A small firm builds research machines to order for greenhouse stations, each of which buys one and fits its own experiments to it. It needs a tomato picking mobile manipulator: a battery-driven vehicle with an arm and a hand that picks single ripe tomatoes beside a path and collects them on board. Today people do this by hand, so trials can't be repeated at the same pace or logged.

The paths are narrow, with hard floors and short ramps. The vehicle must turn on its own centre and shift sideways to line up with a plant. The hand must come at a fruit past leaves and stems from varying directions and twist it off its stalk unmarked. The air is damp and water drips from above. People work alongside, so there must be an emergency stop at both ends, nothing may drop or roll when power fails, and a trapped person must be freed even with a flat battery. Stations repair and reprogram every axis themselves.

Other tools must fit the ISO 9409-1-50-4-M6 face. The stations supply a lidar (102 mm across, four M4 threads below on a 76 mm circle), which looks ahead, and two depth cameras (90 x 25 x 25 mm, two M3 threads 45 mm apart behind).

| Need | Target or limit |
|---|---|
| Yearly volume | 20 |
| Load at the tool face, at full reach | 5 kg |
| Fruit position | up to 800 mm from the vehicle's centreline, 0.6 to 1.3 m above the floor |
| Fruit diameter | 50 to 90 mm |
| Squeeze at any contact | 8 N at most |
| Load in the fruit container | 30 N |
| Width, driving ahead or sideways | 800 mm at most |
| Height, arm folded | 1.5 m at most |
| Mass, empty | 130 kg at most |
| Travel speed | 1.2 m/s at least |
| Stop from full speed, level floor | within 0.7 m |
| Ramp, driven and held | 8° |
| Running time, 48 V supply | 3 h |
| Gap between moving arm and fixed parts | 100 mm, or 140 N at most on contact |

**Design reasoning**

**What the path and the fruit ask for**

Two demands pull against each other. The path wants a narrow vehicle, and 5 kg held out to the side wants a wide one. I settle the wheels first, then hang the weight low between them.

Two driven wheels with castors would turn on the spot but can't shift sideways. Wheels with slanted rollers can, but wet leaves and grit get into the rollers. So each of the four wheels drives and steers. Turning on the spot needs atan(520/466) = 48° of steering and shifting sideways needs 90°, so I allow ±95° to a hard stop.

The track is 466 mm and the tyres are 254 mm across. Straight ahead, the axle ends span 2 x (233 + 97) = 660 mm. With the wheels crosswise the tyres span 2 x (233 + 127) = 720 mm, still inside the path. The crosswise axle ends come to 163 mm from the vehicle's middle, so the belly box between the wheels ends at 115 mm. The 11.5 kg battery hangs in it, its underside 229 mm above the floor. Under the deck it would raise the centre of mass on a narrow track.

**Reaching a tomato**

A lift with a telescopic slide would carry the load easily, but would meet every fruit from the same direction. I take six turning axes. The shoulder stands 707 mm above the floor, with links of 425 and 395 mm. The middle of the fingers is about 260 mm beyond the wrist's bend. For a fruit at 1.3 m, approached level, the wrist can stand 110 mm lower, 483 mm over the shoulder. That leaves √(820² − 483²) = 663 mm of level reach, so the fingers get to about 920 mm.

Full reach with 5 kg sets the shoulder's torque. With the load centred 100 mm beyond the tool face and the wrist cocked, it hangs 820 + √(110² + 200²) = 1,048 mm out and gives 5 x 9.81 x 1.05 = 51 N m. I estimate the links at 10, 3.7 and 4.7 kg, centred 0.21, 0.62 and 0.87 m out, which adds 83. The total is about 135 N m against a rating of 140.

Stations must open and reprogram each axis, so I build the joints from bought elements instead of buying a closed arm. There are two sizes, three of each: large for base, shoulder and elbow, small for the wrist. Planetary stages would be long for this ratio and bring backlash, so I use strain wave sets with a crossed roller bearing at the output. The large motor gives 650 W at 3,030 rpm, or 2.05 N m. Through 101:1 at 70 % that is 145 N m at 180°/s. The small one gives 33 N m against a 24 N m rating, and 5 kg centred 100 mm beyond the tool face asks about 15.

A 2.0 N m spring brake on the large motor's shaft holds 2.0 x 101 = 202 N m, over the 135 needed. Stopping a moving arm on the brake alone puts an estimated 260 N m through the joint, more than the 204 that the gear bears at regular stops. So the motors do the stopping, and the brake catches a moving arm only when power fails. Two magnetic encoders in each joint read the motor and the output.

**Castings, tubes and turned parts**

At 60 housings a year of each size, cast A356 pays: the side port, cable window and board room are cored, and only seats, rims and holes are cut. The foundry must bring the castings to T6, because the gears' screws pull on threads in them. The links are 6061 tube, bonded and pinned into turned ends. Flanges, foot and adapter are turned. Joint caps, gripper plates and finger holders are printed in PA12, the basket in PETG. The body is laser-cut and bent steel, welded and then painted. All of these suit 20 machines a year without costly tooling.

**A corner that carries its wheel**

Each wheel is a 10 inch hub motor held on both sides by a fork, so its axle isn't a cantilever. The steering axis passes over the tyre's middle. A spindle runs in two 32005 taper rollers inside an aluminium boss, so the gearmotor above carries only torque. Turning a standing tyre takes roughly 260 N x 0.7 x 0.025 m = 5 N m, against 14 rated. The boss sits in a 6061 side beam of 88 x 25 mm, bolted to the belly box. Posts on the beams carry two deck rails, and a 12 mm plate across the rails carries the arm.

**Holding without bruising**

A suction cup fails on a wet fruit or a stray leaf. Three flexible TPU fingers with slanted ribs wrap round it instead. A stepper's screw moves a slider through 12 mm, and rods swing the fingers from a 106 mm circle at mid-finger to 36 mm. The screw locks itself, so the fruit stays held when power fails. At the stepper's peak thrust of 130 N a finger could press 43 x 20/58 = 15 N, so a film sensor on one finger stops the motor at 5 N. This relies on the three fingers pressing alike.

**Power, leads and stopping**

The battery holds 48 x 30 = 1,440 Wh, or 480 W on average over 3 h. One trunk runs from board to board through the joints' hollow shafts, so no outside lead limits a ±360° joint. A spare camera lead crosses only the elbow, with a loop for its range. The wheel leads hang in loops for full lock.

Any of the three stop buttons halts all drives under power and shuts the brakes. Relays then cut the supply after 0.8 s, whatever the controllers do. A selector and a held button at the rear lift one arm brake, or the four wheels', from a separate 24 V battery.

**Building and opening it**

The belly box and beams come first, then the battery, corners, load plate, body, deck and arm. Each joint is built and tried on the bench, then joined to its neighbour by radial screws under a rubber band. Amplifiers come out downward on two trays, and a hatch opens over the fuses. The battery slides out to the rear once both end panels are off, its straps are unscrewed, the rear wheels are steered aside and their hanging leads are held clear.

**Against the brief**

- Load of 5 kg: to be tested. About 135 of 140 N m at the shoulder leaves little room for links heavier than I estimate. They must be weighed before release, and lightened if they exceed it.
- Tipping with that load at the side: about 80 kg of carrier restores 80 x 9.81 x 0.233 = 183 N m. Load and outer links tip with about 83. To the front it is closer, 204 against about 112, since the arm stands only 100 mm behind the front wheels' line. Braking the arm eats into both, so I hold the tool to 1 m/s. To be tested. If power fails, the brake can add 260 − 135 = 125 N m for a moment, more than either margin, and at shorter reach it kicks as hard, if more briefly. So the controller holds the tool to 0.25 m/s at first: the arm and load, about 11 kg m², then turn at 0.24 rad/s, and the kick lasts only 11 x 0.24/125 = 0.02 s. Power cuts on the first machine must show that no wheel lifts, and only as far as they do is the limit raised toward 1 m/s, least of all at full reach. The vehicle travels only with the arm folded.
- Fruit position: met, about 920 mm at the highest fruit.
- Fruit diameter: met, 36 to 106 mm at mid-finger.
- Squeeze: set to 5 N, to be tested on fruit at all three fingers. If any passes 8 N, each needs its own sensor.
- Container: 30 N is to be tested. About 3 litres hold roughly 2 kg of tomatoes, so 30 N needs 3 x 3.06/2 = 4.6 litres. A basket 280 mm long and 92 mm high would hold only the 3 litres, so it is 350 mm long and 110 mm high and holds about 4.8 filled level. It fits the box lid and stays about 15 mm under the folded hand's open fingertips, 10 mm as they swing, so the hand is lifted before the basket is taken out. Fruit falls about 130 mm to the bare floor; if trials show bruises, a soft liner must go in.
- Width: met, 660 mm ahead and 720 mm sideways.
- Height: met, 1,328 mm at the camera pole.
- Mass: met on an estimate of 105 kg; the first machine must be weighed.
- Speed: met, 660°/s on a 254 mm tyre is 1.46 m/s.
- Stopping: four brakes of 7 N m give 28/0.127 = 220 N. At 133 kg, the mass limit plus 3 kg of fruit, that takes 0.65 m, plus 0.03 m while they bite. That is close to the limit and needs grip, so it is to be tested. Should it run longer, the controller must cap the speed at 1.3 m/s, which takes 0.54 m.
- Ramp: met. 133 kg on 8° pulls 182 N, under the brakes' 220 N, and asks 5.8 N m of each motor against 15. If power fails at full speed downhill, though, the 38 N left over take 142 J/38 N = 3.7 m to stop it. So the station marks each ramp on the map, and the controller slows the vehicle to 0.4 m/s before it goes down, which leaves 133 x 0.4²/2 = 11 J and stops it in 11/38 = 0.3 m.
- Running time: to be tested. Above 480 W on average, the battery must grow.
- Gap of 100 mm: missed. The shoulder sweeps about 231 mm from the base axis and the basket's rim stands 270 mm behind it, so some 40 mm remain; over the lidar it is 21 mm, and between the folded hand's fingertips and the basket 10 mm. A longer deck would cure the first. I keep the deck short and rely on the arm stopping at 140 N near fixed parts, which must be proved. If it can't be, the deck must grow by 60 mm and the foot by 90 mm. The model has neither yet, and the proof holds up its release.
- Emergency stop at both ends: met. The button on the control box is behind the arm and 435 mm back from the body's front edge, too far for someone in front. So besides the one in the body's rear, a third sits in its front face, in series with the others.
- Dripping water: to be tested. Joints and hatch are sealed, but the control box has side vents for its computer, so it mustn't be hosed. The router and the gripper's stepper stand in the open and need hoods or sealed types, which aren't in the model yet.
- Power failure: met at rest, with 202 N m of brake against 135 at the shoulder and 220 N against 182 on the ramp.
- Freeing a trapped person: to be tested. The release works with a flat main battery, but a freed link sinks by its own weight, so the push that lifts it off someone must be measured before release.
- Tool face and supplied sensors: met, four M6 on a 50 mm circle with a 31.5 mm pilot, four lidar holes on 76 mm, and camera holes 45 mm apart.

design.py (build123d, millimetres) builds the pieces and their assembly, and ends with product, the parts list, where each made piece names the folder of its shop programs. Its other words: bodies: what moves as one, the first standing still; joins: how the copies of a body hold; joints: a tree, each at 0 in the pose drawn; stops: copies that meet at the end of a range; loops: pins that close a linkage; couples: gears, screws, belts and cables; rolls: how it runs on the floor; cables: drawn only; order: each copy with the way it comes from, and how far; show: about six seconds of the product at work; along: threaded on before the wire is fixed; carries: the load of its use; yearly: how many are made in a year; spec: the ratings, loads, sizes and flows of such a product; drives: what moves each axis; tools: tool points with their payload; tolerances: datums, sizes and fits that matter, by piece. Part 1 of 5:

FILE: design.py
"""Tomato picking robot: a four-wheel-steered carrier with a six-axis arm and a three-finger gripper."""

import functools
import math
from collections import defaultdict
from types import SimpleNamespace
from typing import NamedTuple

from build123d import *


# ---------------------------------------------------------------- standard parts
PITCH = {3: 0.5, 4: 0.7, 5: 0.8, 6: 1.0, 8: 1.25, 14: 2.0, 20: 1.5}
CLEARANCE = {3: 3.4, 4: 4.5, 5: 5.5, 6: 6.6, 8: 9.0}
CAP_HEAD = {3: 5.5, 4: 7, 5: 8.5, 6: 10, 8: 13}  # ISO 4762
KEY_SIZE = {3: 2.5, 4: 3, 5: 4, 6: 5, 8: 6}
CLINCH = {3: (4.2, 6.3, 1.5), 4: (5.4, 7.9, 2)}  # self-clinching nuts: hole, body, height
SINK = 2.24  # ISO 10642: head diameter over thread diameter
SPACER_STUD, SPACER_THREAD = 6, 7  # M3 hex spacers
SUNK = 0.3  # countersunk heads lie this far under the face
LEAD = 0.5  # lead-in chamfer
EDGE = 0.4  # cut edges that a hand meets are broken so far
FIT, WIDE_FIT = 0.04, 0.1  # play of a pilot or a bonded seat, and of a spigot over 70 across
SEAT_GRIP, JOURNAL_GRIP = 0.02, 0.01  # a bearing's outer ring or a dowel in aluminium, N7; a ground journal, k5
WAVE_GAP, WAVE_STRIP, WAVE_BITE = 1, 0.4, 0.2  # the wave washer under a motor's front bearing: its room and strip; it is drawn so far into its seat
# Bore, inner ring, outside, width
BEARINGS = {6700: (10, 12.4, 15, 4), 6702: (15, 17.8, 21, 4), 6804: (20, 23.8, 32, 7), 6805: (25, 28.8, 37, 7), 32005: (25, 37, 47, 15)}
GASKET, GASKET_GAP = 2, 1.4  # closed-cell foam, free and squeezed

# ---------------------------------------------------------------- arm
SHOULDER_HEIGHT, UPPER_ARM, FOREARM, TOOL_LENGTH = 156, 425, 395, 100
ARM_Y = -160
POSE = (164, 150, -58, -174, -90, 180)  # each link on its output flange, degrees
RUN_GAP, FLANGE_RIM = 0.5, 2.5  # between a housing and its output flange; the rim that the next link stops on
BAND, BAND_STRETCH = 2, 0.021  # a seam band stands so high on its step and is made so much under size; it covers the radial screws and leaves the running gap free
LIP_BITE = 0.4  # the lip of a joint's output seal is so much under its land, a side
CAST_WALL = 4.5
HOUSING_TEMPER = "T6, 75 HB at least"

# Joint sizes. z runs along the axis toward the cap, from where the side port (+x) crosses it.
LARGE = SimpleNamespace(
    name="Large", barrel=120, port_d=118, blend=5, end=-65, port=78, collar=115, collar_len=12, spigot=104, spigot_bore=90,
    rim=44, rim_slope=20, cap_top=75, cap_slope=7, cap_round=14, cap_bevel=0, cap_taper=0, screw=4, screws=8, radial_len=12,
    tube=90, tube_wall=2.5, socket=19, tube_end_tip=94, tube_pin=16,
    gear=110, spline=85, flex=64, race=88, inner_pcd=76, outer_pcd=102, spline_len=12, roller_len=19, flex_flange=3,  # size 25 strain wave unit
    gear_screws=12, flange_screws=16, land=90, output_seal=8, brake_screw=12, pilot=32, wave_free=2.6,
    plate=5, web=10, gear_screw=35, flange_screw=30, hub=46, seal=35, bearing=6805, shaft_bore=17, nose=20, nose_seal=28,
    centre_tube=16, centre_bore=12, tube_bearing=6702, spacer=28, spacer_piece="Long spacer", board="Servo board", board_d=104, notch=(36, 28),  # the notch: from x, width
    stator=94, air_gap=57, rotor_seat=40, stator_from=-19, rotor_from=-15, brake=71, pocket_from=30, window=28, lead_at=(40, 225), lead_hole=7, motor_lead=5, trunk=7,
    watts=650, holds=2.0, rated=140, peak=180)
SMALL = SimpleNamespace(
    name="Small", barrel=88, port_d=86, blend=3.5, end=-49, port=58, collar=83, collar_len=10, spigot=75, spigot_bore=63,
    rim=48, rim_slope=0, cap_top=92, cap_slope=0, cap_round=0, cap_bevel=8, cap_taper=4, screw=3, screws=6, radial_len=10,
    tube=80, tube_wall=2, socket=18, tube_end_tip=83, tube_pin=6,
    gear=80, spline=60, flex=44, race=64, inner_pcd=54, outer_pcd=74, spline_len=9, roller_len=15, flex_flange=2.5,  # size 17 strain wave unit
    gear_screws=12, flange_screws=12, land=65, output_seal=6, brake_screw=10, pilot=27, wave_free=2.0,
    plate=4, web=9, gear_screw=30, flange_screw=25, hub=38, seal=28, bearing=6804, shaft_bore=13, nose=16, nose_seal=24,
    centre_tube=12, centre_bore=7, tube_bearing=6700, spacer=38, spacer_piece="Wrist spacer", board="Wrist board", board_d=74, notch=(28, 22),
    stator=68, air_gap=42, rotor_seat=30, stator_from=-13, rotor_from=-8, brake=50, pocket_from=22, window=24, lead_at=(28.5, 14), lead_hole=5, motor_lead=3, trunk=5,
    watts=150, holds=0.7, rated=24, peak=45)
# At 3030 rpm the large motor gives 2.05 N m and the small one 0.47, and the gears pass 70 % of that. "holds" is the brake's torque.
# The gears are of the high-torque series (SHG): size 25 bears 140 N m on average and 204 at starts and stops, size 17 bears 51 and 70.
# The gears' screws are of class 12.9, at 5.4 kN (M4) and 3.5 kN (M3). With a friction of 0.15 the output flanges slip at 490 and 170 N m; a stop on the brake alone puts 260 and 100 through them.
GEAR_RATIO = 101  # 100 : 1 set, flexspline held and circular spline driving out
STATOR_TO, ROTOR_TO, WALL_FROM, WALL_TO = 8, 3, 11, 20  # motor and rear wall of both sizes
SEAL_WIDTH, SHAFT_FLAT, BRAKE_FLAT, TUBE_FLAT = 4, 1, 0.75, 0.5
BRAKE_HEIGHT, BRAKE_FLANGE, BRAKE_PILOT = 16, 4, 1.5
STACK_PCD, STACK_ANGLE, BRAKE_ANGLE = 65, 60, 90  # the board's three spacers and the brake's three screws share a circle
# Both encoders are nonius rings of 32 and 31 pole pairs, 1.5 mm a pole: the motor's under the board and the output's over it, each 0.4 from its own chip.
ENCODER_D, ENCODER_GAP, ENCODER_TRACK = 35, 1.3, 13.5  # the gap is to the board; the chips stand on the track's radius
MOTOR_RING, OUTPUT_RING, RING_SCREW, RING_SCREW_ANGLE = 8, 5, 5, 140  # lengths of the two hubs and of their M3 set screws
SLEEVE_WALL = 1  # of the sleeve that the output's ring stands on
SHORT_SPACER, BOARD_THICK, CABLE_PLATE = 10, 1.6, 1.5
LARGE.plugs = {"in": (-1, 40), "out": (-1, -40), "signals": (0, 26), "wrist": (26, -6), "motor": (-32, 21), "brake": (27, 12)}
SMALL.plugs = {"in": (-21.5, -15), "out": (-2.5, -26), "motor": (-15, 22), "brake": (23, -18)}
SCREW_HOLE, PEG_HOLE, PLUG_HEIGHT, PLUG_REACH, PLUG_SEAT = 3.2, 3, 17.5, 23, 6  # in the boards; where the cores leave an upright plug and a lying one, and where they end
CAP_WALL, CAP_LIP, CAP_SEAT = 2.5, 3, 3
CAP_LAND, CAP_PLAY, CAP_RIBS, CAP_RIB, CAP_GRIP = 1.5, 0.3, 12, 1.6, 0.03  # the edge that stands on the housing; the lip's play, and the ribs that take it up
for size in (LARGE, SMALL):
    size.face = size.end - RUN_GAP  # circular spline on the output flange
    size.mouth = size.face - FLANGE_RIM  # where the next link begins
    size.roller = size.face + size.spline_len
    size.flex_z = size.roller + size.roller_len + 1
    size.plate_z = size.flex_z + size.flex_flange
    size.seat = size.plate_z + size.plate
    size.journal, size.ring, size.bearing_d, size.bearing_w = BEARINGS[size.bearing]
    size.front_bearing = size.seat - 2
    size.room = size.barrel - 2 * CAST_WALL
    size.bearing_seat = size.bearing_d + FIT
    size.board_z = WALL_TO + size.spacer
    size.board_top = size.board_z + BOARD_THICK
    size.cable_plate_z = size.board_top + SHORT_SPACER
    size.shaft_end = size.board_z - 3
    size.tube_seat, _, size.tube_bearing_d, size.tube_bearing_w = BEARINGS[size.tube_bearing]
    size.tube_bearing_z = size.shaft_end - size.tube_bearing_w - LEAD
    size.sleeve_z = size.tube_bearing_z + size.tube_bearing_w
    size.output_ring_z = size.board_top + ENCODER_GAP
    size.eye = size.tube_seat + 2 * SLEEVE_WALL + 1  # where the sleeve passes the motor's ring and the board
    size.nose_floor = size.face - SEAL_WIDTH - LEAD
    size.band_bore = round(size.collar * (1 - BAND_STRETCH), 1)

FOOT_D, FOOT_RIM, FOOT_PCD, FOOT_SEAT, FOOT_BORE = 149, 12, 132, 22, 96
FOOT_HEIGHT = SHOULDER_HEIGHT + LARGE.mouth
FOOT_GLAND, FOOT_DOWEL_PCD = (66, 0, 28), 120
GLAND, GLAND_THREAD, GLAND_SEAT, ARM_CABLE = 20, 8, 36, 13  # M20 x 1.5; the seat has room for a 24 mm socket
TUBE_GLUE = 0.15  # gap round a bonded tube
TUBE_PIN, TUBE_PIN_Z = 3, 6  # three pins clock and secure each end of a tube
ELBOW_RISE, ELBOW_REACH, ELBOW_FULL = 84, 108, 2.15  # to the joint's mouth and to the forearm's; how full the outer bend is
STRAP_AT, STRAP_WIDTH = 101, 12
TOOL_D, TOOL_FLOOR, TOOL_ROOM = 80, 12, 66
TOOL_PCD, TOOL_PILOT, TOOL_DOWEL = 50, 31.5, 6  # ISO 9409-1-50-4-M6; the dowel hole is H7, and the tool brings its pin
TOOL_PORT, TOOL_PORT_PITCH = 8, 1  # M8 x 1, for the socket to IEC 61076-2-104 and for the button
TOOL_HEIGHT = TOOL_LENGTH + SMALL.mouth
LIGHT_RING, TOOL_PORT_Z = (30, 4), 20  # height and width of the ring; height of button and socket
TOOL_BOARD, TOOL_BOARD_PCD, TOOL_SPACER, LIGHT_LEAD = 56, 44, 4, 315  # the last is the angle of the ring's lead
TOOL_PLUGS = {"trunk": (0, 0), "Tool socket": (-4, 12), "Drag button": (-13, -16), "Light ring": (13, -16)}

# ---------------------------------------------------------------- gripper (z runs away from the tool flange)
FINGER_ANGLES = (0, 120, 240)
ADAPTER_D, ADAPTER_HEIGHT, ADAPTER_PILOT = 72, 18, 4
ADAPTER_SPLIT, ADAPTER_SEAT, COUPLING, COUPLING_BORE = 13, 6.5, 26, 10  # the gripper's base plugs into the adapter
TOOL_PIN, TOOL_PIN_NOSE, TOOL_PIN_LAND, TOOL_PIN_PLAY = 24, 7, 1.5, 0.01  # the adapter's pin: length; its diamond nose, with two lands, g6
TOOL_PIN_POSITION = 0.02  # the zone of the pin's hole from the pilot, in the flange and in the adapter
GUIDE_R, GUIDE_D, PALM_Z, PALM_THICK = 31, 6, 88, 4
STEPPER, STEPPER_LENGTH, STEPPER_HOLES = 35, 36, 26  # NEMA 14
STEPPER_POD = (22, 10, 30)  # its built-in driver
LEAD_SCREW, SCREW_LEAD = 8, 2  # Tr8x2
SLIDER_Z, SLIDER_THICK, SLIDER_PIN = 22, 5, (52, 28)
SLIDER_HUB, SLIDER_RIB, NUT_POCKET = 36, 12, 23
PIVOT, LEVER, FINGER_OPEN, GRIP_STROKE = (36, 101), 20, 22, 12  # shut, the fingertips all but meet
PIN_D, PIN_SEAT, ROD_THICK, ROD_WIDTH = 3, 3.3, 3, 7
CLIP_GROOVE, CLIP_D, CLIP_THICK, PIN_PLAY = 2.3, 6, 0.6, 0.3  # DIN 6799
HOLDER_WEB, HOLDER_SEAT, LUG = 12, (6, 9.5), 4
FINGER_BASE, FINGER_LENGTH, FINGER_WIDTH, FINGER_SKIN, FINGER_RIBS = (-6, 28), 98, 24, 2, 10
FINGER_BLOCK, FINGER_LEAN, FORCE_SENSOR = 9, 2, (70, 10, 0.3)
ROD_END = (PIVOT[0] + LEVER * math.cos(math.radians(FINGER_OPEN)), PIVOT[1] - LEVER * math.sin(math.radians(FINGER_OPEN)))
ROD_LENGTH = math.dist(SLIDER_PIN, ROD_END)
PAD_D, PAD_THICK = 44, 3

# ---------------------------------------------------------------- corners
TRACK, WHEELBASE = 466, 520
TYRE_D, TYRE_WIDTH, RIM_D, TREAD_GROOVES = 254, 66, 176, 22
AXLE_Z, AXLE_D, AXLE_FLATS, AXLE_END = TYRE_D / 2, 14, 10, 97
FORK_INSIDE, FORK_DEPTH, LEG_THICK, LEG_TIP, LEG_TIP_Z = 120, 56, 8, 30, 106
CROWN_Z, CROWN_THICK, HAUNCH, HAUNCH_BLEND = 287, 14, (18, 26), 4
TIE_Z = 254
LEG_SCREW = (16, 15)  # from the middle, under the crown's top
SPINDLE_FLANGE, SPINDLE_PCD, SPINDLE_TOP = (60, 7), 48, 351
STEER_SHAFT, STEER_SHAFT_Z, STEER_KEY, KEY_PROUD, HUB_GROOVE = 14, 326, 5, 2, 2.3  # DIN 6885
BOSS_D, BOSS_Z, BOSS_FLANGE = 62, 295, 6
STEER_BEARING, STEER_BEARINGS, STEER_SEAL = 32005, (301, 324), 40  # taper rollers, back to back, over a lip seal
STEER_LOCK, STOP_PIN, STOP_R, STOP_GROOVE = 95, 4, 27, (4.5, 4)  # a pin in the spindle runs in a groove (width, depth) under the boss
HUB_BRAKE = (90, 3, 22, 25)  # inside the hub motor: diameter; along the axle, where the magnet begins, where it meets the disc, and where that ends
BEAM_Z, BEAM_THICK, BEAM_WIDTH, BEAM_CORNER = 324, 25, 88, 6
BEAM_TOP, BEAM_LENGTH = BEAM_Z + BEAM_THICK, WHEELBASE + BEAM_WIDTH
GEARBOX_Z, GEARBOX_D, GEARBOX_FLANGE, GEARBOX_PCD, GEARBOX_PILOT = BEAM_TOP + BOSS_FLANGE, 64, 7, 76, 50
RING_GEAR, STEER_MOTOR_D, STEER_MOTOR_TOP = (383, 427), 60, 498

# ---------------------------------------------------------------- frame and body
SHEET, SHEET_BEND, SHEET_GAP = 2, 2, 0.3
TUB_HALF, TUB_Z, TUB_TOP, TUB_FLANGE = (TRACK - BEAM_WIDTH) / 2, 227, 440, 24
PANEL_Y, PANEL_FLANGE, TUB_LIP = 115, 26, (80, 24)
TUB_Y = PANEL_Y - 2 * SHEET - SHEET_BEND
PANEL_SCREWS, BEAM_SCREWS = (270, 400), (-70, 0, 70)
NAME_PLATE = (12, 277, 90, 58)  # x, z, width, height
CARRIER_X, CARRIER_Z, CARRIER = 123, 343, (32, 42, 80)
BATTERY, BATTERY_STRAP, BATTERY_PAD = (320, 166, 165), (90, 30), (36, 150, 40, 20)  # the pad: thickness, foot, crest, height
STRAP_PAD, STRAP_GAP = (150, 6), 4  # foam between each strap and the battery: length and thickness; its room
LOAD_PLATE, LOAD_NOTCH, CORNER_SEAL = 4, 66, (77, 78, 6, 1.2)  # the notch for a steering motor; the foam round it: length, width, thickness, grip
BODY, BODY_TOP, BODY_CORNER, BODY_SHEET = (540, 630), 507, 16, 1.5
POST_AT, POST_D = (205, 160), 28
RAIL, RAIL_LENGTH = 30, 580  # 30 x 30 profile with 8 mm slots
PLATE_Z, PLATE_THICK, PLATE_WIDTH = BODY_TOP + RAIL, 12, 484
ARM_PLATE, ARM_PLATE_NUTS = (-243, -77), (-222, -98)
CROSS_BARS, CROSS_BAR_WIDTH = (150, 264), 60
DECK, DECK_LIP, DECK_NOTCH, DECK_SCREW_X = (494, 600), 34, 284, 234
DECK_Z = PLATE_Z + PLATE_THICK + SHEET
HATCH, HATCH_Y, HATCH_LID = (304, 144), 16, (352, 192)  # over fuses, contactor and chassis board
HATCH_SCREWS = [(x, y) for x in (-168, -56, 56, 168) for y in (-88, 88)] + [(-168, 0), (168, 0)]
COLLAR_LAND, COLLAR_GASKET = 5, (11.5, 10, 3)  # a collar stands so far outside the body's opening, and presses into foam under the deck: width, thickness, squeeze
RISER, FEED_HOLE = (142, 207), (-230, 220)  # where the leads rise from the body into the control box, and to its supply socket
RISER_NECK = (45, 2, 18)  # keeps the water on the body from the riser: diameter, wall, height
SHELF, SHELF_Y = (122, 14), (-349, -203)
LIDAR_Y, LIDAR_D, LIDAR_LEVELS, LIDAR_PCD = -296, 102, (22, 72, 89), 76
CAMERA, CAMERA_HOLES, FRONT_CAMERA_Z = (90, 25, 25), 45, 485

# Bought units on the load plate: length, width, height, and where each stands
UNITS = {"Converter 24 V": ((100, 58, 30), [(-70, -126)]), "Converter 12 V": ((100, 58, 30), [(70, -126)]), "Contactor": ((56, 50, 38), [(112, 72)]),
         "Fuse holder": ((60, 26, 24), [(22, 70)]), "Fuse block": ((170, 50, 24), [(58, 5)]), "Brake chopper": ((80, 50, 28), [(60, 140)]), "Standby battery": ((100, 50, 36), [(-130, 84)])}
# Two amplifiers stand on each tray, which comes out downward
TRAY, TRAY_Y, TRAY_WINDOW, TRAY_SCREWS, AMPLIFIER_X = (350, 108), 255, (312, 84), (332, 70), 80
TRAY_UNITS = {"Amplifier": ((118, 76, 28), [(x, y) for y in (-TRAY_Y, TRAY_Y) for x in (-AMPLIFIER_X, AMPLIFIER_X)])}
EAR, TERMINALS = 12, (13, 14)  # a unit's terminal strip: width, height
CHASSIS_BOARD, CHASSIS_BOARD_AT, CHASSIS_BOARD_HOLES = (120, 100), (-108, -12), (110, 90)
CHASSIS_PLUGS = {"supply": (52, -28), "contactor": (-22, 43), "stop button": (40, 43), "rear stop button": (24, 43), "computer": (54, 12), "amplifiers": (-8, -43), "arm": (16, -42),
                 "precharge": (-40, 42), "reserve": (-54, -8), "release button": (-54, -21), "release selector": (-54, 7), "front stop button": (-30, -43)}
FAN, FAN_AT, FAN_HOLES, FAN_GRILLE = (60, 15), (-60, 150), 50, (5, 9)
# Leads over their sheath
MAIN_CORE, ARM_CORE = 8, 5  # single cores of 16 and 6 mm2
TWIN = {40: 12, 25: 10, 15: 8, 10: 7}  # by their fuse in A: 2 x 6, 2 x 4, 2 x 2.5 and 2 x 1.5 mm2
CONTROL, SIGNAL, WHEEL_LEAD = 6, 4, 8  # up to five cores of 0.5 mm2, fused at 5 A at most; CAN, network and switch contacts; a hub motor's own lead
GROMMETS = {"wheel": (16, 9), "tail": (8, 3), "battery": (30, 24), "riser": (36, 30), "feed": (17, TWIN[40]), "box": (22, 16), "trunk": (20, 17)}  # hole, bore; the feed's grips its cable
WHEEL_LEAD_HOLES, TAIL_HOLE, BATTERY_LEAD_HOLE = [(-110, -185), (-5, -185), (110, 185), (5, 185)], (140, -170), (-45, 70)

# ---------------------------------------------------------------- on the deck
BOX, BOX_Y, BOX_SHEET, BOX_LIP = (354, 144, 88), 192, 2, 22  # it stands back from the shoulder's sweep
BOX_SCREW_X, BOX_SCREW_Y = 160, (150, 245)
BOX_UNITS = {"Computer": ((170, 90, 55), [(-45, 213)]), "Inertial unit": ((40, 40, 22), [(87, 205)])}
BOX_FAN = (100, 45)  # in the back of the box: x, height
# Flanged fittings in the face of the control box and in the back of the body: x, z, flange width and height, body diameter
BOX_FITTINGS = {"Arm socket": (84, 589, 32, 56, 24), "Network socket": (144, 572, 38, 22, 16), "Stop button": (-148, 611, 42, 30, 22), "Supply socket": (-148, 574, 40, 26, 18)}
BODY_FITTINGS = {"Main switch": (-130, 483, 60, 36, 22), "Charge socket": (170, 483, 42, 28, 20), "Stop button": (0, 483, *BOX_FITTINGS["Stop button"][2:]),
                 "Release button": (65, 483, 38, 26, 16), "Release selector": (115, 483, 40, 28, 18)}
FRONT_FITTINGS = {"Stop button": (110, 483, *BOX_FITTINGS["Stop button"][2:])}  # in the front of the body, beside the camera
ROCKER_AT, BOX_OUTLET = (142, 609), (-40, 19)  # the outlet in the back: x, under the top
HOOK_X, HOOK_Y, HOOK_WIDTH, HOOK_HEIGHT, HOOK_ARM, HOOK_FOOT, HOOK_SHEET, HOOK_BEND = 180, 118, 16, 110, 61, 48, 5, 8
COIL_Y, COIL_Z, COIL_R, COIL_X = HOOK_Y + 40, DECK_Z + 54, 45, 204  # spare cable behind the hooks
BASKET, BASKET_Y, BASKET_SLOPE, BASKET_WALL, BASKET_MESH, BASKET_PEGS = (350, 120, 110), 190, 7, 2.4, 18, 100
BASKET_FLOOR, PEG_POCKET = 6, (17, 8, 4.4)  # conical pockets under the floor: mouth, end, depth
MAST_D, MAST_WALL, MAST_AT, MAST_TOP = 20, 3, (-15, 282), 886
CROSSBAR_Z, CROSSBAR_X, POLE_X, POLE_Z = 863, (-162, 190), 171, (806, 1326)
CLAMP, CLAMP_LENGTH, CLAMP_OFFSET, CLAMP_SCREW, CLAMP_BORE, SLIT = 32, 70, 24, 28.5, MAST_D + 0.1, 1.5
MAST_FOOT, MAST_FOOT_SCREWS = ((-38, 23), 28, 30), (-30, -18)
MAST_CAMERA_Z, MAST_CAMERA_TURN, CAMERA_HOLDER, HOLDER_POLE = 1270, -40, (106, 31, 36), (39, 41)
ROUTER, ROUTER_AT, ANTENNA_LEAN = (70, 26, 150), (-150, 281), 17


# ---------------------------------------------------------------- features
class Bore(NamedTuple):
    """A hole from "at" along "way". Tapped holes stand at the thread's diameter."""
    at: tuple
    way: tuple
    d: float
    depth: float
    tapped: bool = False
    blind: bool = False
    sink: float = 0
    reamed: bool = False
    fine: float = 0

    @property
    def pitch(self):
        return (self.fine or PITCH[self.d]) if self.tapped else 0

    @property
    def drilled(self):
        """Diameter and depth of the drill."""
        if not self.tapped:
            return self.d, self.depth
        return round(self.d - self.pitch + 0.01, 1), self.depth + 3 * self.pitch * self.blind


UP, DOWN, FRONT, BACK, LEFT, RIGHT = (0, 0, 1), (0, 0, -1), (0, -1, 0), (0, 1, 0), (-1, 0, 0), (1, 0, 0)


def tapped(at, way, size, depth, blind=False, fine=0):
    return Bore(at, way, size, depth, True, blind, fine=fine)


def clear(at, way, size, depth):
    return Bore(at, way, CLEARANCE[size], depth)


def sunk(at, way, size, depth):
    return Bore(at, way, CLEARANCE[size], depth, sink=round(SINK * size + 2 * SUNK, 1))


def nutted(at, way, size, thick=SHEET):
    """For a clinch nut behind a sheet."""
    return Bore(at, way, CLINCH[size][0], thick + 0.5)


def polar(r, angle, z=0):
    return (r * math.cos(math.radians(angle)), r * math.sin(math.radians(angle)), z)


def circle_of(pcd, count, z=0, first=0):
    return [polar(pcd / 2, first + 360 * k / count, z) for k in range(count)]


def corners_of(length, width, x=0, y=0):
    return [(x + a * length / 2, y + b * width / 2) for a, b in ((-1, -1), (1, -1), (1, 1), (-1, 1))]


def broken(points):
    """An outline whose corners (a, b, chamfer) are broken."""
    out = []
    for k, (a, b, *size) in enumerate(points):
        for near in (points[k - 1], points[(k + 1) % len(points)]) if size else ():
            share = size[0] / math.dist((a, b), near[:2])
            out.append((a + (near[0] - a) * share, b + (near[1] - b) * share))
        if not size:
            out.append((a, b))
    return out


def outline(points, plane=Plane.XY):
    """A face through points that run anticlockwise or clockwise; it looks along the plane's normal."""
    points = broken(points)
    if sum(a[0] * b[1] - b[0] * a[1] for a, b in zip(points, points[1:] + points[:1])) < 0:
        points = points[::-1]
    return Face(Wire.make_polygon([plane.from_local_coords(p) for p in points]))


def half_section(points):
    """A turned piece's section (radius, z)."""
    return outline(points, Plane.XZ)


def ring(bore, outside, start, end, edge=0):
    """The section of a plain ring, with its outer edges broken."""
    edge = (edge,) if edge else ()
    return half_section([(bore / 2, start), (outside / 2, start, *edge), (outside / 2, end, *edge), (bore / 2, end)])


def drills(holes):
    """What the drills, taps and countersinks take out."""
    tools = []
    for hole in holes:
        core, depth = hole.drilled
        mouth = [(hole.sink / 2 + 0.5, -0.5), (hole.d / 2, (hole.sink - hole.d) / 2)] if hole.sink else [(hole.d / 2, -0.5 * (not hole.blind))]
        step = [(core / 2, hole.depth), (core / 2, depth)] if hole.tapped and hole.blind else []
        tip = depth + 0.3 * core * hole.blind
        section = half_section([(0, mouth[0][1]), *mouth, (hole.d / 2, hole.depth), *step, (0, tip)])
        tools.append(Solid.revolve(section, 360, Axis.Z).moved(Location(Plane(hole.at, z_dir=hole.way))))
    return tools


def drill(holes):
    add(drills(holes), mode=Mode.SUBTRACT)


def flange_section(plane, thick, radius, height, side):
    """Across a right-angled bend and its flange. The plane's origin is where the bend leaves the sheet's underside and x points outward;
    side 1 folds up and -1 down; height is measured over the sheet."""
    at = lambda a, b: plane.from_local_coords((a, thick / 2 + side * (b - thick / 2)))
    outer, slant = radius + thick, math.sqrt(0.5)
    return Face(Wire([Edge.make_three_point_arc(at(0, 0), at(outer * slant, outer * (1 - slant)), at(outer, outer)), Edge.make_line(at(outer, outer), at(outer, height)),
                      Edge.make_line(at(outer, height), at(radius, height)), Edge.make_line(at(radius, height), at(radius, outer)),
                      Edge.make_three_point_arc(at(radius, outer), at(radius * slant, outer - radius * slant), at(0, thick)), Edge.make_line(at(0, thick), at(0, 0))]))


def flange(start, end, height, thick, radius, side=1, sheet=Plane.XY):
    """Bends a flange on the sheet's edge from start to end, which runs anticlockwise round the sheet."""
    a, b = sheet.from_local_coords(start), sheet.from_local_coords(end)
    along = (b - a).normalized()
    across = Plane(a, x_dir=along.cross(sheet.z_dir), z_dir=-along)
    extrude(flange_section(across, thick, radius, height, side), (b - a).length, dir=along)


# ---------------------------------------------------------------- arm joints
def port_mouth(j):
    """The side port's mouth in a housing; z points out of it."""
    return Pos(j.port, 0, 0) * Rot(0, 90, 0)


def seam_spots(j, mouth=Location(), d=None):
    """Where the radial screws of a seam enter a diameter, and their way."""
    turns = [360 * (k + 0.5) / j.screws for k in range(j.screws)]
    plane = Plane(mouth)
    return [(tuple(plane.from_local_coords(polar((d or j.collar) / 2, a, -j.collar_len / 2))), tuple(plane.from_local_coords(polar(-1, a)) - plane.origin)) for a in turns]


def collar_holes(j, mouth):
    return [sunk(at, way, j.screw, (j.collar - j.spigot) / 2 + 1) for at, way in seam_spots(j, mouth)]


def spigot_holes(j, mouth):
    return [tapped(at, way, j.screw, (j.spigot - j.spigot_bore) / 2 + 0.5) for at, way in seam_spots(j, mouth, j.spigot)]


def collar_cuts(j, mouth):
    """The step for the seam band and the bore for the spigot, at a link's mouth."""
    step = ring(j.collar, j.barrel + 10, -j.collar_len, 6)
    bore = half_section([(0, -j.collar_len), (j.spigot / 2, -j.collar_len), (j.spigot / 2, -LEAD), (j.spigot / 2 + LEAD, 0), (j.barrel / 2, 0), (j.barrel / 2, 6), (0, 6)])
    return [Solid.revolve(section, 360, Axis.Z).moved(mouth) for section in (step, bore)]


def rim_plane(j):
    return Plane.XY.offset(j.rim).rotated((0, -j.rim_slope, 0))


@functools.cache
def housing_skin(j_name, more=0):
    """Barrel and side port, blended; more lengthens the three ends."""
    j = SIZES[j_name]
    with BuildPart() as skin:
        Cylinder(j.barrel / 2, 2 * j.barrel, rotation=(0, 0, 180))
        with BuildSketch(Plane.YZ):
            Circle(j.port_d / 2)
        extrude(amount=j.port + more)
        fillet([e for e in skin.edges() if e.geom_type == GeomType.BSPLINE], j.blend)
        split(bisect_by=Plane.XY.offset(j.end - more), keep=Keep.TOP)
        split(bisect_by=rim_plane(j).offset(more), keep=Keep.BOTTOM)
    return skin.part


@functools.cache
def housing_rooms(j_name, stock=0, past=6):
    """The cored rooms for gear and motor, for the boards, and in the port, with the cable window between the last two."""
    j = SIZES[j_name]
    pocket, top = j.spigot / 2 - 2.5, j.rim + j.barrel / 2 * math.tan(math.radians(j.rim_slope)) + past
    with BuildPart() as port:
        with BuildSketch(Plane.YZ.offset(j.pocket_from)):
            Circle(pocket)
        extrude(amount=j.port + past - j.pocket_from)
        revolve(half_section([(0, j.end), (j.barrel / 2, j.end), (j.barrel / 2, j.seat + 8), (j.stator / 2 + 5, j.seat + 16), (j.stator / 2 + 5, WALL_FROM), (j.room / 2 + 4, WALL_FROM + 6),
                              (j.room / 2 + 4, j.barrel), (0, j.barrel)]), Axis.Z, mode=Mode.SUBTRACT)
    with BuildPart() as window:  # it runs down past the rear wall, beside the motor
        with BuildSketch(Plane.YZ.offset(j.room / 2 - 6)):
            with Locations((0, STATOR_TO)):
                RectangleRounded(j.window, pocket - 3 - STATOR_TO, 3, align=(Align.CENTER, Align.MIN))
        extrude(amount=CAST_WALL + 12)
        revolve(ring(0, j.stator + 10, 0, WALL_TO + stock), Axis.Z, mode=Mode.SUBTRACT)
    with BuildPart() as rooms:
        revolve(half_section([(0, j.end - past), (j.gear / 2 - stock, j.end - past), (j.gear / 2 - stock, j.seat - stock), (j.stator / 2 - stock, j.seat - stock), (j.stator / 2 - stock, STATOR_TO - stock),
                              (j.stator / 2 - 3, STATOR_TO - stock), (j.stator / 2 - 3, WALL_FROM), (j.pilot / 2 - stock, WALL_FROM), (j.pilot / 2 - stock, WALL_TO + stock),
                              (j.room / 2 - stock, WALL_TO + stock), (j.room / 2 - stock, top), (0, top)]), Axis.Z)
        add(port.part)
        add(window.part)
    return rooms.part


def stack_spots(z):
    return circle_of(STACK_PCD, 3, z, STACK_ANGLE)


def brake_spots(z):
    return circle_of(STACK_PCD, 3, z, BRAKE_ANGLE)


def gear_spots(j, z):
    return circle_of(j.outer_pcd, j.gear_screws, z, 180 / j.gear_screws)


def flange_spots(j, z):
    return circle_of(j.inner_pcd, j.flange_screws, z, 180 / j.flange_screws)


def lead_spot(j, z):
    return polar(*j.lead_at, z)


def housing_holes(j):
    gear = [tapped(at, UP, j.screw, j.roller + 1 + j.gear_screw - j.seat + 2, True) for at in gear_spots(j, j.seat)]
    through = WALL_TO - WALL_FROM + 0.5
    depth = (through,) if j is LARGE else (SPACER_STUD + 1, True)  # the small stator's seat lies under the holes
    stack = [tapped(at, DOWN, 3, *depth) for at in stack_spots(WALL_TO)] + [tapped(at, DOWN, j.screw, *depth) for at in brake_spots(WALL_TO)]
    return gear + stack + [Bore(lead_spot(j, WALL_TO), DOWN, j.lead_hole, through)] + collar_holes(j, port_mouth(j))


def joint_housing(j):
    with BuildPart() as housing:
        add(housing_skin(j.name))
        add(housing_rooms(j.name), mode=Mode.SUBTRACT)
        revolve(ring(0, j.bearing_seat, WALL_FROM - 1, WALL_FROM + j.bearing_w), Axis.Z, mode=Mode.SUBTRACT)
        revolve(half_section([(0, j.end), (j.gear / 2 + LEAD, j.end), (j.gear / 2, j.end + LEAD), (0, j.end + LEAD)]), Axis.Z, mode=Mode.SUBTRACT)
        add(collar_cuts(j, port_mouth(j)), mode=Mode.SUBTRACT)
        drill(housing_holes(j))
    return housing.part


def cap_dome(j, inset):
    with BuildPart() as dome:
        start = j.rim - j.barrel / 2 * math.tan(math.radians(j.rim_slope)) - CAP_LIP - 2
        revolve(half_section([(0, start), (j.barrel / 2 - inset, start), (j.barrel / 2 - inset - j.cap_taper, j.cap_top + 20), (0, j.cap_top + 20)]), Axis.Z)
        split(bisect_by=Plane.XY.offset(j.cap_top - inset).rotated((0, -j.cap_slope, 0)), keep=Keep.BOTTOM)
        crown = dome.faces().sort_by(Axis.Z)[-1].edges()
        if j.cap_bevel:
            chamfer(crown, j.cap_bevel - 0.6 * inset)
        else:
            fillet(crown, j.cap_round - inset)
    return dome.part


def joint_cap(j):
    foot, ledge, mouth = j.cable_plate_z + CABLE_PLATE, GASKET_GAP + 2, j.room - 4.4
    with BuildPart() as ribs:  # they scrape to size as the cap goes in, so a knock goes into the housing
        with BuildSketch():
            with PolarLocations((j.room - CAP_RIB) / 2 + CAP_GRIP, CAP_RIBS, 180 / CAP_RIBS):
                Circle(CAP_RIB / 2)
        extrude(amount=j.cap_top)
        split(bisect_by=rim_plane(j).offset(LEAD - CAP_LIP), keep=Keep.TOP)
    with BuildPart() as lip:  # centres the cap in the housing
        revolve(ring(mouth, j.room - 2 * CAP_PLAY, 0, j.cap_top), Axis.Z)
        split(bisect_by=rim_plane(j).offset(-CAP_LIP), keep=Keep.TOP)
        add(ribs.part)
        split(bisect_by=rim_plane(j).offset(ledge), keep=Keep.BOTTOM)
    with BuildPart() as rebate:  # for the gasket
        revolve(ring(0, j.barrel - 2 * CAP_LAND, 0, j.cap_top), Axis.Z)
        split(bisect_by=rim_plane(j).offset(GASKET_GAP), keep=Keep.BOTTOM)
    with BuildPart() as way_in:
        revolve(ring(0, mouth, 0, j.cap_top), Axis.Z)
        split(bisect_by=rim_plane(j).offset(ledge + LEAD), keep=Keep.BOTTOM)
    with BuildPart() as hollow:
        add(cap_dome(j, CAP_WALL))
        split(bisect_by=rim_plane(j).offset(ledge), keep=Keep.TOP)
        add(way_in.part)
        with BuildSketch(Plane.XY.offset(foot)):
            with Locations(*stack_spots(0)):
                Circle(4.6)
        extrude(amount=j.cap_top, mode=Mode.SUBTRACT)
    with BuildPart() as cap:
        add(cap_dome(j, 0))
        split(bisect_by=rim_plane(j), keep=Keep.TOP)
        add(rebate.part, mode=Mode.SUBTRACT)
        add(lip.part)
        add(hollow.part, mode=Mode.SUBTRACT)
        drill([clear(at, UP, 3, CAP_SEAT + 1) for at in stack_spots(foot)])
        with BuildSketch(Plane.XY.offset(foot + CAP_SEAT)):
            with Locations(*stack_spots(0)):
                Circle(3.2)
        extrude(amount=j.cap_top, mode=Mode.SUBTRACT)
    return cap.part


def cap_gasket(j):
    """Flat; it is oval where the rim is slanted."""
    stretch = 1 / math.cos(math.radians(j.rim_slope))
    with BuildPart() as gasket:
        with BuildSketch():
            for d, mode in ((j.barrel - 2 * CAP_LAND - 0.4, Mode.ADD), (j.room + 0.4, Mode.SUBTRACT)):
                spots = [(x * stretch, y) for x, y, _ in circle_of(d, 16)]
                with BuildLine():
                    for k in range(0, 16, 2):
                        ThreePointArc(spots[k - 2], spots[k - 1], spots[k])
                make_face(mode=mode)
        extrude(amount=GASKET)
    return gasket.part


def output_flange_section(j):
    """Its raised rim centres the circular spline inside, and is the land of the output seal outside."""
    spigot, tip, floor, bore = (j.spigot - WIDE_FIT) / 2, j.mouth - j.collar_len + 0.5, j.face - j.web, (j.tube_seat + FIT / 2) / 2
    land, rim = (j.land - FIT) / 2, j.end + j.output_seal - LEAD
    return [(bore, floor), (j.spigot_bore / 2, floor), (j.spigot_bore / 2, tip, LEAD), (spigot, tip, LEAD), (spigot, j.mouth), (j.collar / 2, j.mouth), (j.collar / 2, j.face),
            (land, j.face), (land, rim, 1), (j.spline / 2 + FIT / 2, rim, LEAD), (j.spline / 2 + FIT / 2, j.face),
            (j.nose_seal / 2, j.face, LEAD), (j.nose_seal / 2, j.nose_floor), (bore, j.nose_floor)]


def output_flange_holes(j):
    return [clear(at, UP, j.screw, j.web + 0.5) for at in flange_spots(j, j.face - j.web)] + [hole._replace(depth=hole.depth + 1, blind=True) for hole in spigot_holes(j, Pos(0, 0, j.mouth))]


def output_flange(j):
    with BuildPart() as part:
        revolve(half_section(output_flange_section(j)), Axis.Z)
        drill(output_flange_holes(j))
    return part.part


def centre_tube_section(j):
    """Both ends are turned down: one shoulder stands on the output flange, the other clear under the bearing in the motor shaft."""
    start, end, seat, r, neck = j.face - j.web, j.output_ring_z + OUTPUT_RING + 0.6, (j.tube_seat - FIT / 2) / 2, j.centre_tube / 2, j.tube_bearing_z - LEAD
    return [(j.centre_bore / 2, start), (seat, start, 0.3), (seat, j.nose_floor), (r, j.nose_floor), (r, neck), (seat, neck), (seat, end, 0.3), (j.centre_bore / 2, end)]


def centre_tube_flat(j):
    """x of the flat that clocks the output's ring, from z, to z."""
    return j.tube_seat / 2 - TUBE_FLAT, j.output_ring_z - 1, centre_tube_section(j)[-1][1]


def centre_tube(j):  # brings the output's angle back to its encoder and guards the cables
    x, start, end = centre_tube_flat(j)
    with BuildPart() as tube:
        revolve(half_section(centre_tube_section(j)), Axis.Z)
        extrude(outline(corners_of(4, j.tube_seat, x + 2), Plane.XY.offset(start)), end - start, mode=Mode.SUBTRACT)
    return tube.part


def ring_sleeve_section(j):
    bore, r = (j.tube_seat + FIT) / 2, j.tube_seat / 2 + SLEEVE_WALL
    return [(bore, j.sleeve_z), (r, j.sleeve_z), (r, j.output_ring_z), (bore, j.output_ring_z)]


def ring_sleeve(j):  # stands on the inner ring of the bearing in the motor shaft, and sets the output encoder's air gap
    with BuildPart() as sleeve:
        revolve(half_section(ring_sleeve_section(j)), Axis.Z)
    return sleeve.part


def motor_shaft_rounds(j):
    """Ground: the lands of the two seals, the two bearing seats and the seat of the brake's hub; diameter, from z, to z."""
    land, seat = j.journal - FIT, j.journal + JOURNAL_GRIP
    return [(j.nose - FIT, j.nose_floor + LEAD, j.face + 1), (land, j.roller, j.front_bearing), (seat, j.front_bearing, j.front_bearing + j.bearing_w), (seat, WALL_FROM, WALL_TO + 2),
            (land, WALL_TO + 2, j.shaft_end - MOTOR_RING)]


def motor_shaft_section(j):
    start, cam, collar, ring_z = j.nose_floor + LEAD, j.journal / 2 - 1, j.ring / 2 - 0.4, j.shaft_end - MOTOR_RING
    nose, land, seat = (d / 2 for d, _, _ in motor_shaft_rounds(j)[:3])
    tail, nest = j.journal / 2 - BRAKE_FLAT, (j.tube_bearing_d - JOURNAL_GRIP) / 2
    return [(j.shaft_bore / 2, start, 0.3), (nose, start, LEAD), (nose, j.face + 1), (cam, j.face + 1, LEAD), (cam, j.roller), (land, j.roller, 0.3), (land, j.front_bearing), (seat, j.front_bearing),
            (seat, j.front_bearing + j.bearing_w), (collar, j.front_bearing + j.bearing_w),
            (collar, j.rotor_from - 2), (j.rotor_seat / 2 + 2, j.rotor_from - 2), (j.rotor_seat / 2 + 2, j.rotor_from), ((j.rotor_seat - FIT) / 2, j.rotor_from), ((j.rotor_seat - FIT) / 2, ROTOR_TO, LEAD),
            (collar, ROTOR_TO), (collar, WALL_FROM), (seat, WALL_FROM), (seat, WALL_TO + 2), (land, WALL_TO + 2), (land, ring_z, 0.3), (tail, ring_z), (tail, j.shaft_end, 0.3),
            (nest, j.shaft_end, 0.3), (nest, j.tube_bearing_z), (j.shaft_bore / 2, j.tube_bearing_z, nest - j.shaft_bore / 2 - 0.6)]


def motor_shaft_flats(j):
    """x of the flat, from z, to z: for the wave generator and for the brake's hub."""
    return [(j.journal / 2 - 1 - SHAFT_FLAT, j.face + 1, j.roller), (j.journal / 2 - BRAKE_FLAT, WALL_TO + 2, j.shaft_end - MOTOR_RING)]


def motor_shaft(j):
    with BuildPart() as shaft:
        revolve(half_section(motor_shaft_section(j)), Axis.Z)
        for x, start, end in motor_shaft_flats(j):
            extrude(outline(corners_of(4, j.journal, x + 2), Plane.XY.offset(start)), end - start, mode=Mode.SUBTRACT)
    return shaft.part


def seal_z(j):
    return j.plate_z - SEAL_WIDTH


def front_plate_section(j):
    top, floor, rim, way = j.front_bearing + j.bearing_w, j.front_bearing - WAVE_GAP, (j.gear - WIDE_FIT) / 2, j.ring / 2 + 0.5
    return [(j.seal / 2, seal_z(j), LEAD), (j.hub / 2, seal_z(j), LEAD), (j.hub / 2, j.plate_z), (rim, j.plate_z), (rim, j.seat, LEAD), (j.hub / 2, j.seat), (j.hub / 2, top, LEAD),
            (j.bearing_seat / 2, top, LEAD), (j.bearing_seat / 2, floor), (way, floor), (way, j.plate_z), (j.seal / 2, j.plate_z)]


def front_plate_holes(j):
    return [clear(at, DOWN, j.screw, j.plate + 0.5) for at in gear_spots(j, j.seat)]


def front_plate(j):  # finds its centre on the turning shaft before the gear's screws are tightened
    with BuildPart() as plate:
        revolve(half_section(front_plate_section(j)), Axis.Z)
        drill(front_plate_holes(j))
    return plate.part


def turned(section, holes=()):
    """A bought piece that is round, with its holes."""
    with BuildPart() as part:
        revolve(section, Axis.Z)
        if holes:
            drill(holes)
    return part.part


def flatted_hub(bore, flat, outside, start, end):
    with BuildPart() as hub:
        with BuildSketch(Plane.XY.offset(start)):
            Circle(outside / 2)
            Circle(bore / 2 + 0.01, mode=Mode.SUBTRACT)
            with Locations((flat + 0.02 + 1, 0)):
                Rectangle(2, 0.6 * bore)
        extrude(amount=end - start)
    return hub.part


def wave_generator(j):
    return flatted_hub(j.journal - 2, motor_shaft_flats(j)[0][0], j.flex - 1.6, j.face + 1, j.roller)


def flexspline(j):
    r = j.flex / 2
    section = half_section([(r - 0.6, j.face + 1), (r, j.face + 1), (r, j.plate_z - 1.2), (j.race / 2 + 1, j.plate_z - 1.2), (j.race / 2 + 1, j.flex_z), (j.gear / 2 - 0.05, j.flex_z),
                            (j.gear / 2 - 0.05, j.plate_z), (j.race / 2, j.plate_z), (j.race / 2, j.plate_z - 0.6), (r - 0.6, j.plate_z - 0.6)])
    return turned(section, [clear(at, UP, j.screw, j.flex_flange + 0.5) for at in gear_spots(j, j.flex_z)])


def circular_spline(j):
    return turned(ring(j.flex + 0.3, j.spline, j.face, j.roller, LEAD), [clear(at, UP, j.screw, j.spline_len + 0.5) for at in flange_spots(j, j.face)])


def roller_race(j, gap):
    """The line between the rings of the crossed roller bearing."""
    middle, r = j.roller + 0.5 + j.roller_len / 2, j.race / 2 + gap
    return [(r, middle - 2), (r + 2, middle), (r, middle + 2)]


def roller_inner_holes(j):
    return [tapped(at, UP, j.screw, 9, True) for at in flange_spots(j, j.roller)]


def roller_inner(j):
    start, end = j.roller, j.roller + j.roller_len
    return turned(half_section([(j.flex / 2 + 1, start), (j.race / 2, start), *roller_race(j, 0), (j.race / 2, end), (j.flex / 2 + 1, end)]), roller_inner_holes(j))


def roller_outer(j):
    start, r = j.roller + 1, j.race / 2 + 0.05
    section = half_section([(r, start), ((j.gear - FIT) / 2, start, 0.3), ((j.gear - FIT) / 2, j.flex_z, 0.3), (r, j.flex_z), *roller_race(j, 0.05)[::-1]])
    return turned(section, [clear(at, UP, j.screw, j.roller_len + 0.5) for at in gear_spots(j, start)])

def stator(j):
    r, inner, turns = (j.stator - FIT) / 2, j.air_gap / 2, 4
    return turned(half_section([(inner + 1.5, j.stator_from, 1), (r - 3.5, j.stator_from, 1), (r - 3.5, j.stator_from + turns), (r, j.stator_from + turns, LEAD), (r, STATOR_TO), (r - 4, STATOR_TO),
                                (r - 4, STATOR_TO + 2), (inner + 1.5, STATOR_TO + 2), (inner + 1.5, STATOR_TO), (inner, STATOR_TO), (inner, j.stator_from + turns), (inner + 1.5, j.stator_from + turns)]))


def rotor(j):
    return turned(ring(j.rotor_seat, j.air_gap - 1, j.rotor_from, ROTOR_TO))


def lip_seal(shaft, bore, end=SEAL_WIDTH, bite=0):
    """Its lip and its open side are at z = 0."""
    r, case = (shaft - FIT) / 2, bore / 2 + 0.1
    return turned(half_section([(r - bite, 0), (r + 1, 0), (r + 1.5, end - 1), (case - 1, end - 1), (case - 1, 0), (case, 0), (case, end), (r + 0.6, end), (r - bite, 1)]))


def wave_sizes(j):
    """Bore and outside of the wave washer; it bears on the bearing's outer ring only."""
    return round(j.ring + 2), j.bearing_d - 0.5


def wave_washer(j):
    """Three waves."""
    rise = WAVE_GAP + WAVE_BITE - WAVE_STRIP
    edge = lambda d, start: Edge.make_spline([polar(d / 2, start + a, rise * (1 + math.cos(math.radians(3 * a))) / 2) for a in range(0, 121, 15)], [polar(1, start + 90), polar(1, start + 210)])
    with BuildPart() as washer:
        for start in (0, 120, 240):
            extrude(Face.make_surface_from_curves(*(edge(d, start) for d in wave_sizes(j))), WAVE_STRIP, dir=UP)
    return washer.part


def brake(j):
    top, r, bore = WALL_TO + BRAKE_HEIGHT, j.brake / 2, j.journal / 2 + 4
    with BuildPart() as body:
        with BuildSketch(Plane.XY.offset(WALL_TO)):
            with PolarLocations((STACK_PCD / 2 + r - 4) / 2, 3, BRAKE_ANGLE):
                SlotCenterToCenter(STACK_PCD / 2 - r + 4, 2 * j.screw + 2)
        extrude(amount=BRAKE_FLANGE)
        revolve(ring(2 * bore, j.brake, WALL_TO, top, LEAD), Axis.Z)
        revolve(ring(j.journal + 2, 2 * bore, WALL_TO, WALL_TO + BRAKE_PILOT), Axis.Z)
        revolve(ring(j.journal + 2, j.pilot - FIT, WALL_TO - BRAKE_PILOT, WALL_TO), Axis.Z)
        revolve(ring(2 * bore - 1, 2 * j.journal + 1, WALL_TO + 2.9, WALL_TO + 6.1), Axis.Z, mode=Mode.SUBTRACT)
        for z, spots in ((WALL_TO, stack_spots(0)), (WALL_TO + BRAKE_FLANGE, brake_spots(0))):  # room for the spacers and for the screws' heads
            with BuildSketch(Plane.XY.offset(z)):
                with Locations(*spots):
                    Circle(4.5)
            extrude(amount=BRAKE_HEIGHT, mode=Mode.SUBTRACT)
        drill([clear(at, UP, j.screw, BRAKE_FLANGE + 0.5) for at in brake_spots(WALL_TO)])
    return body.part


def brake_disc(j):
    with BuildPart() as disc:
        add(flatted_hub(j.journal, motor_shaft_flats(j)[1][0], j.journal + 6, WALL_TO + 2, WALL_TO + 12))
        revolve(ring(j.journal + 5, 2 * j.journal, WALL_TO + 3, WALL_TO + 6), Axis.Z)
    return disc.part


def ring_screw_hole(j, which):
    """For the set screw of the motor's or the output's encoder ring; it ends on the shaft or on the tube's flat."""
    seat, z = {"motor": (j.journal / 2 - BRAKE_FLAT, j.shaft_end - 5), "output": (centre_tube_flat(j)[0], j.output_ring_z + OUTPUT_RING / 2)}[which]
    return tapped((ENCODER_D / 2, 0, z), LEFT, 3, ENCODER_D / 2 - seat + 0.5)


def motor_encoder(j):
    bore, start, top, eye = j.journal / 2 - BRAKE_FLAT + FIT / 2, j.shaft_end - MOTOR_RING, j.board_z - ENCODER_GAP, j.eye / 2
    return turned(half_section([(bore, start), (ENCODER_D / 2, start), (ENCODER_D / 2, top), (eye, top), (eye, j.shaft_end), (bore, j.shaft_end)]), [ring_screw_hole(j, "motor")])


def output_encoder(j):
    with BuildPart() as hub:
        add(flatted_hub(j.tube_seat, centre_tube_flat(j)[0], ENCODER_D, j.output_ring_z, j.output_ring_z + OUTPUT_RING))
        drill([ring_screw_hole(j, "output")])
    return hub.part


def seam_band(j):
    with BuildPart() as band:
        revolve(ring(j.band_bore, j.collar + 2 * BAND, -j.collar_len, FLANGE_RIM), Axis.Z)
    return band.part


def tube_end_section(j):
    spigot, tip, top, socket = (j.spigot - WIDE_FIT) / 2, 0.5 - j.collar_len, FLANGE_RIM + j.socket, j.tube / 2 + TUBE_GLUE
    floor = FLANGE_RIM + 2 if j.tube > j.spigot else 0
    bore = min(j.spigot_bore / 2, j.tube / 2 - j.tube_wall)
    return [(bore, tip, LEAD), (spigot, tip, LEAD), (spigot, 0), (j.collar / 2, 0), (j.collar / 2, FLANGE_RIM + RUN_GAP), (j.port_d / 2, FLANGE_RIM + RUN_GAP), (j.port_d / 2, FLANGE_RIM + 5),
            (j.tube_end_tip / 2, top), (socket, top, LEAD), (socket, floor), (bore, floor)]


def tube_floor(j):
    return tube_end_section(j)[-1][1]


def tube_pin_spots(d, z):
    return [(polar(d / 2, angle, z), polar(-1, angle)) for angle in (0, 120, 240)]


def tube_end_holes(j):
    wall = j.spigot / 2 - tube_end_section(j)[0][0]
    pins = [Bore(at, way, TUBE_PIN - SEAT_GRIP, (j.port_d - j.tube) / 2 + 1, reamed=True) for at, way in tube_pin_spots(j.port_d, tube_floor(j) + TUBE_PIN_Z)]
    return [tapped(at, way, j.screw, wall + 0.5) for at, way in seam_spots(j, d=j.spigot)] + pins


def tube_end(j):
    with BuildPart() as end:
        revolve(half_section(tube_end_section(j)), Axis.Z)
        drill(tube_end_holes(j))
    return end.part


SIZES = {"Large": LARGE, "Small": SMALL}
UPPER_TUBE = UPPER_ARM - 2 * LARGE.port - 2 * tube_floor(LARGE)
FOREARM_TUBE = FOREARM - ELBOW_REACH - SMALL.port - 2 * tube_floor(SMALL)


def make_large_housing():
    return joint_housing(LARGE)


def make_small_housing():
    return joint_housing(SMALL)


def make_large_cap():
    return joint_cap(LARGE)


def make_small_cap():
    return joint_cap(SMALL)


def make_large_cap_gasket():
    return cap_gasket(LARGE)


def make_small_cap_gasket():
    return cap_gasket(SMALL)


def make_large_output_flange():
    return output_flange(LARGE)


def make_small_output_flange():
    return output_flange(SMALL)


def make_large_centre_tube():
    return centre_tube(LARGE)


def make_small_centre_tube():
    return centre_tube(SMALL)


def make_large_ring_sleeve():
    return ring_sleeve(LARGE)


def make_small_ring_sleeve():
    return ring_sleeve(SMALL)


def make_large_motor_shaft():
    return motor_shaft(LARGE)


def make_small_motor_shaft():
    return motor_shaft(SMALL)


def make_large_front_plate():
    return front_plate(LARGE)


def make_small_front_plate():
    return front_plate(SMALL)


def make_large_seam_band():
    return seam_band(LARGE)


def make_small_seam_band():
    return seam_band(SMALL)


def make_large_tube_end():
    return tube_end(LARGE)


def make_small_tube_end():
    return tube_end(SMALL)


def plain_tube(d, wall, length):
    with BuildPart() as tube:
        with BuildSketch():
            Circle(d / 2)
            Circle(d / 2 - wall, mode=Mode.SUBTRACT)
        extrude(amount=length)
    return tube.part


def arm_tube_holes(j, length):
    return [Bore(at, way, TUBE_PIN + 0.1, j.tube_wall + 0.5) for z in (TUBE_PIN_Z, length - TUBE_PIN_Z) for at, way in tube_pin_spots(j.tube, z)]


def arm_tube(j, length):
    with BuildPart() as tube:
        add(plain_tube(j.tube, j.tube_wall, length))
        drill(arm_tube_holes(j, length))
    return tube.part


def make_upper_arm_tube():
    return arm_tube(LARGE, UPPER_TUBE)


def make_forearm_tube():
    return arm_tube(SMALL, FOREARM_TUBE)


def make_cable_strap():
    return plain_tube(LARGE.tube + 3, 1.5, STRAP_WIDTH)


def joint_board(j, pegs=()):
    with BuildPart() as board:
        with BuildSketch():
            Circle(j.board_d / 2)
            Circle(j.eye / 2, mode=Mode.SUBTRACT)
            with Locations((j.notch[0] + 10, 0)):
                RectangleRounded(20, j.notch[1], 2, mode=Mode.SUBTRACT)
            with Locations(*stack_spots(0)):
                Circle(SCREW_HOLE / 2, mode=Mode.SUBTRACT)
            if pegs:
                with Locations(*pegs):
                    Circle(PEG_HOLE / 2, mode=Mode.SUBTRACT)
        extrude(amount=BOARD_THICK)
    return board.part


def make_servo_board():
    return joint_board(LARGE, [(x + 3, y) for x, y in (LARGE.plugs["in"], LARGE.plugs["out"])])  # the pegs of the Mega-Fit headers


def make_wrist_board():
    return joint_board(SMALL)


def make_cable_plate():  # keeps the trunk off the board; cable ties pass through its slots
    with BuildPart() as plate:
        with BuildSketch():
            Circle(18)
            with PolarLocations(STACK_PCD / 4, 3, STACK_ANGLE):
                SlotCenterToCenter(STACK_PCD / 2, 9)
            Circle(GROMMETS["trunk"][0] / 2, mode=Mode.SUBTRACT)
            with PolarLocations(14, 3):
                SlotOverall(7, 2.5, rotation=90, mode=Mode.SUBTRACT)
            with Locations(*stack_spots(0)):
                Circle(CLEARANCE[3] / 2, mode=Mode.SUBTRACT)
        extrude(amount=CABLE_PLATE)
    return plate.part


def foot_section():
    j, top = LARGE, FOOT_HEIGHT
    return [(FOOT_BORE / 2, 0, LEAD), (FOOT_D / 2, 0, 1), (FOOT_D / 2, FOOT_RIM), (j.barrel / 2 - 1, top - j.collar_len - 4), (j.barrel / 2 - 1, top - j.collar_len), (j.collar / 2, top - j.collar_len),
            (j.collar / 2, top), (j.spigot / 2, top, LEAD), (j.spigot / 2, FOOT_RIM), (FOOT_BORE / 2, FOOT_RIM)]


def foot_spots(z):
    return circle_of(FOOT_PCD, 4, z, 45)


def foot_dowels(z):
    return circle_of(FOOT_DOWEL_PCD, 2, z, 90)


def foot_gland():
    """The seat of the cable gland; z points out."""
    return Pos(*FOOT_GLAND) * Rot(0, 90, 0)


def foot_gland_hole():
    return tapped(FOOT_GLAND, LEFT, GLAND, 18)


def foot_holes():
    return [clear(at, DOWN, 8, FOOT_SEAT + 0.5) for at in foot_spots(FOOT_SEAT)] + collar_holes(LARGE, Pos(0, 0, FOOT_HEIGHT)) + [Bore(at, UP, 6.2, 8, blind=True) for at in foot_dowels(0)]


def make_foot():
    with BuildPart() as foot:
        revolve(half_section(foot_section()), Axis.Z)
        with BuildSketch(Plane.XY.offset(FOOT_SEAT)):
            with Locations(*foot_spots(0)):
                Circle(7)
        extrude(amount=FOOT_HEIGHT, mode=Mode.SUBTRACT)
        with BuildSketch(Plane(foot_gland())):
            Circle(GLAND_SEAT / 2)
        extrude(amount=10, mode=Mode.SUBTRACT)
        drill([*foot_holes(), foot_gland_hole()])
    return foot.part


ELBOW_MOUTHS = ((LARGE, Pos(0, 0, ELBOW_RISE)), (SMALL, Pos(ELBOW_REACH, 0, 0) * Rot(0, 90, 0)))


def elbow_section(wide, narrow, turn):
    """Place and radius of the circle so many degrees round a bend from radius wide at the joint to radius narrow at the forearm."""
    top, reach = ELBOW_RISE - LARGE.collar_len, ELBOW_REACH - SMALL.collar_len
    c, s = math.cos(math.radians(turn)), math.sin(math.radians(turn))
    full = (c ** ELBOW_FULL + s ** ELBOW_FULL) ** (-1 / ELBOW_FULL)
    inner = Vector(reach - (reach - wide) * c, 0, top - (top - narrow) * s)
    outer = Vector(reach - (reach + wide) * c * full, 0, top - (top + narrow) * s * full)
    across = (inner - outer).normalized()
    return Location(Plane((inner + outer) / 2, x_dir=across, z_dir=across.cross(Vector(BACK)))), (inner - outer).length / 2


@functools.cache
def elbow_body(wide, narrow, more=0):
    """The solid bend; more lengthens both ends."""
    sections = [Face(Wire.make_circle(radius)).moved(at) for at, radius in (elbow_section(wide, narrow, turn) for turn in range(0, 91, 15))]
    with BuildPart() as bend:
        loft(sections)
        extrude(sections[0], LARGE.collar_len + more, dir=UP)
        extrude(sections[-1], SMALL.collar_len + more, dir=RIGHT)
    return bend.part


ELBOW_OUTSIDE, ELBOW_INSIDE = (LARGE.barrel / 2 - 0.5, SMALL.barrel / 2 - 0.5), (LARGE.spigot / 2 - 1.5, SMALL.spigot / 2 - 1.5)


def elbow_holes():
    return [hole for j, mouth in ELBOW_MOUTHS for hole in collar_holes(j, mouth)]


def make_elbow():
    with BuildPart() as elbow:
        add(elbow_body(*ELBOW_OUTSIDE))
        add(elbow_body(*ELBOW_INSIDE, 6), mode=Mode.SUBTRACT)
        for j, mouth in ELBOW_MOUTHS:
            add(collar_cuts(j, mouth), mode=Mode.SUBTRACT)
        drill(elbow_holes())
    return elbow.part


def tool_flange_section():
    j, top = SMALL, TOOL_HEIGHT
    lip = top - j.collar_len
    return [(0, 6), (TOOL_PILOT / 2, 6), (TOOL_PILOT / 2, 0, LEAD), (TOOL_D / 2, 0, 2), (TOOL_D / 2, sum(LIGHT_RING)), (j.port_d / 2, sum(LIGHT_RING)), (j.port_d / 2, lip), (j.collar / 2, lip),
            (j.collar / 2, top), (j.spigot / 2, top, LEAD), (j.spigot / 2, lip), (TOOL_ROOM / 2, lip), (TOOL_ROOM / 2, TOOL_FLOOR), (0, TOOL_FLOOR)]


TOOL_PORTS = {"Drag button": 235, "Tool socket": 115}  # angles
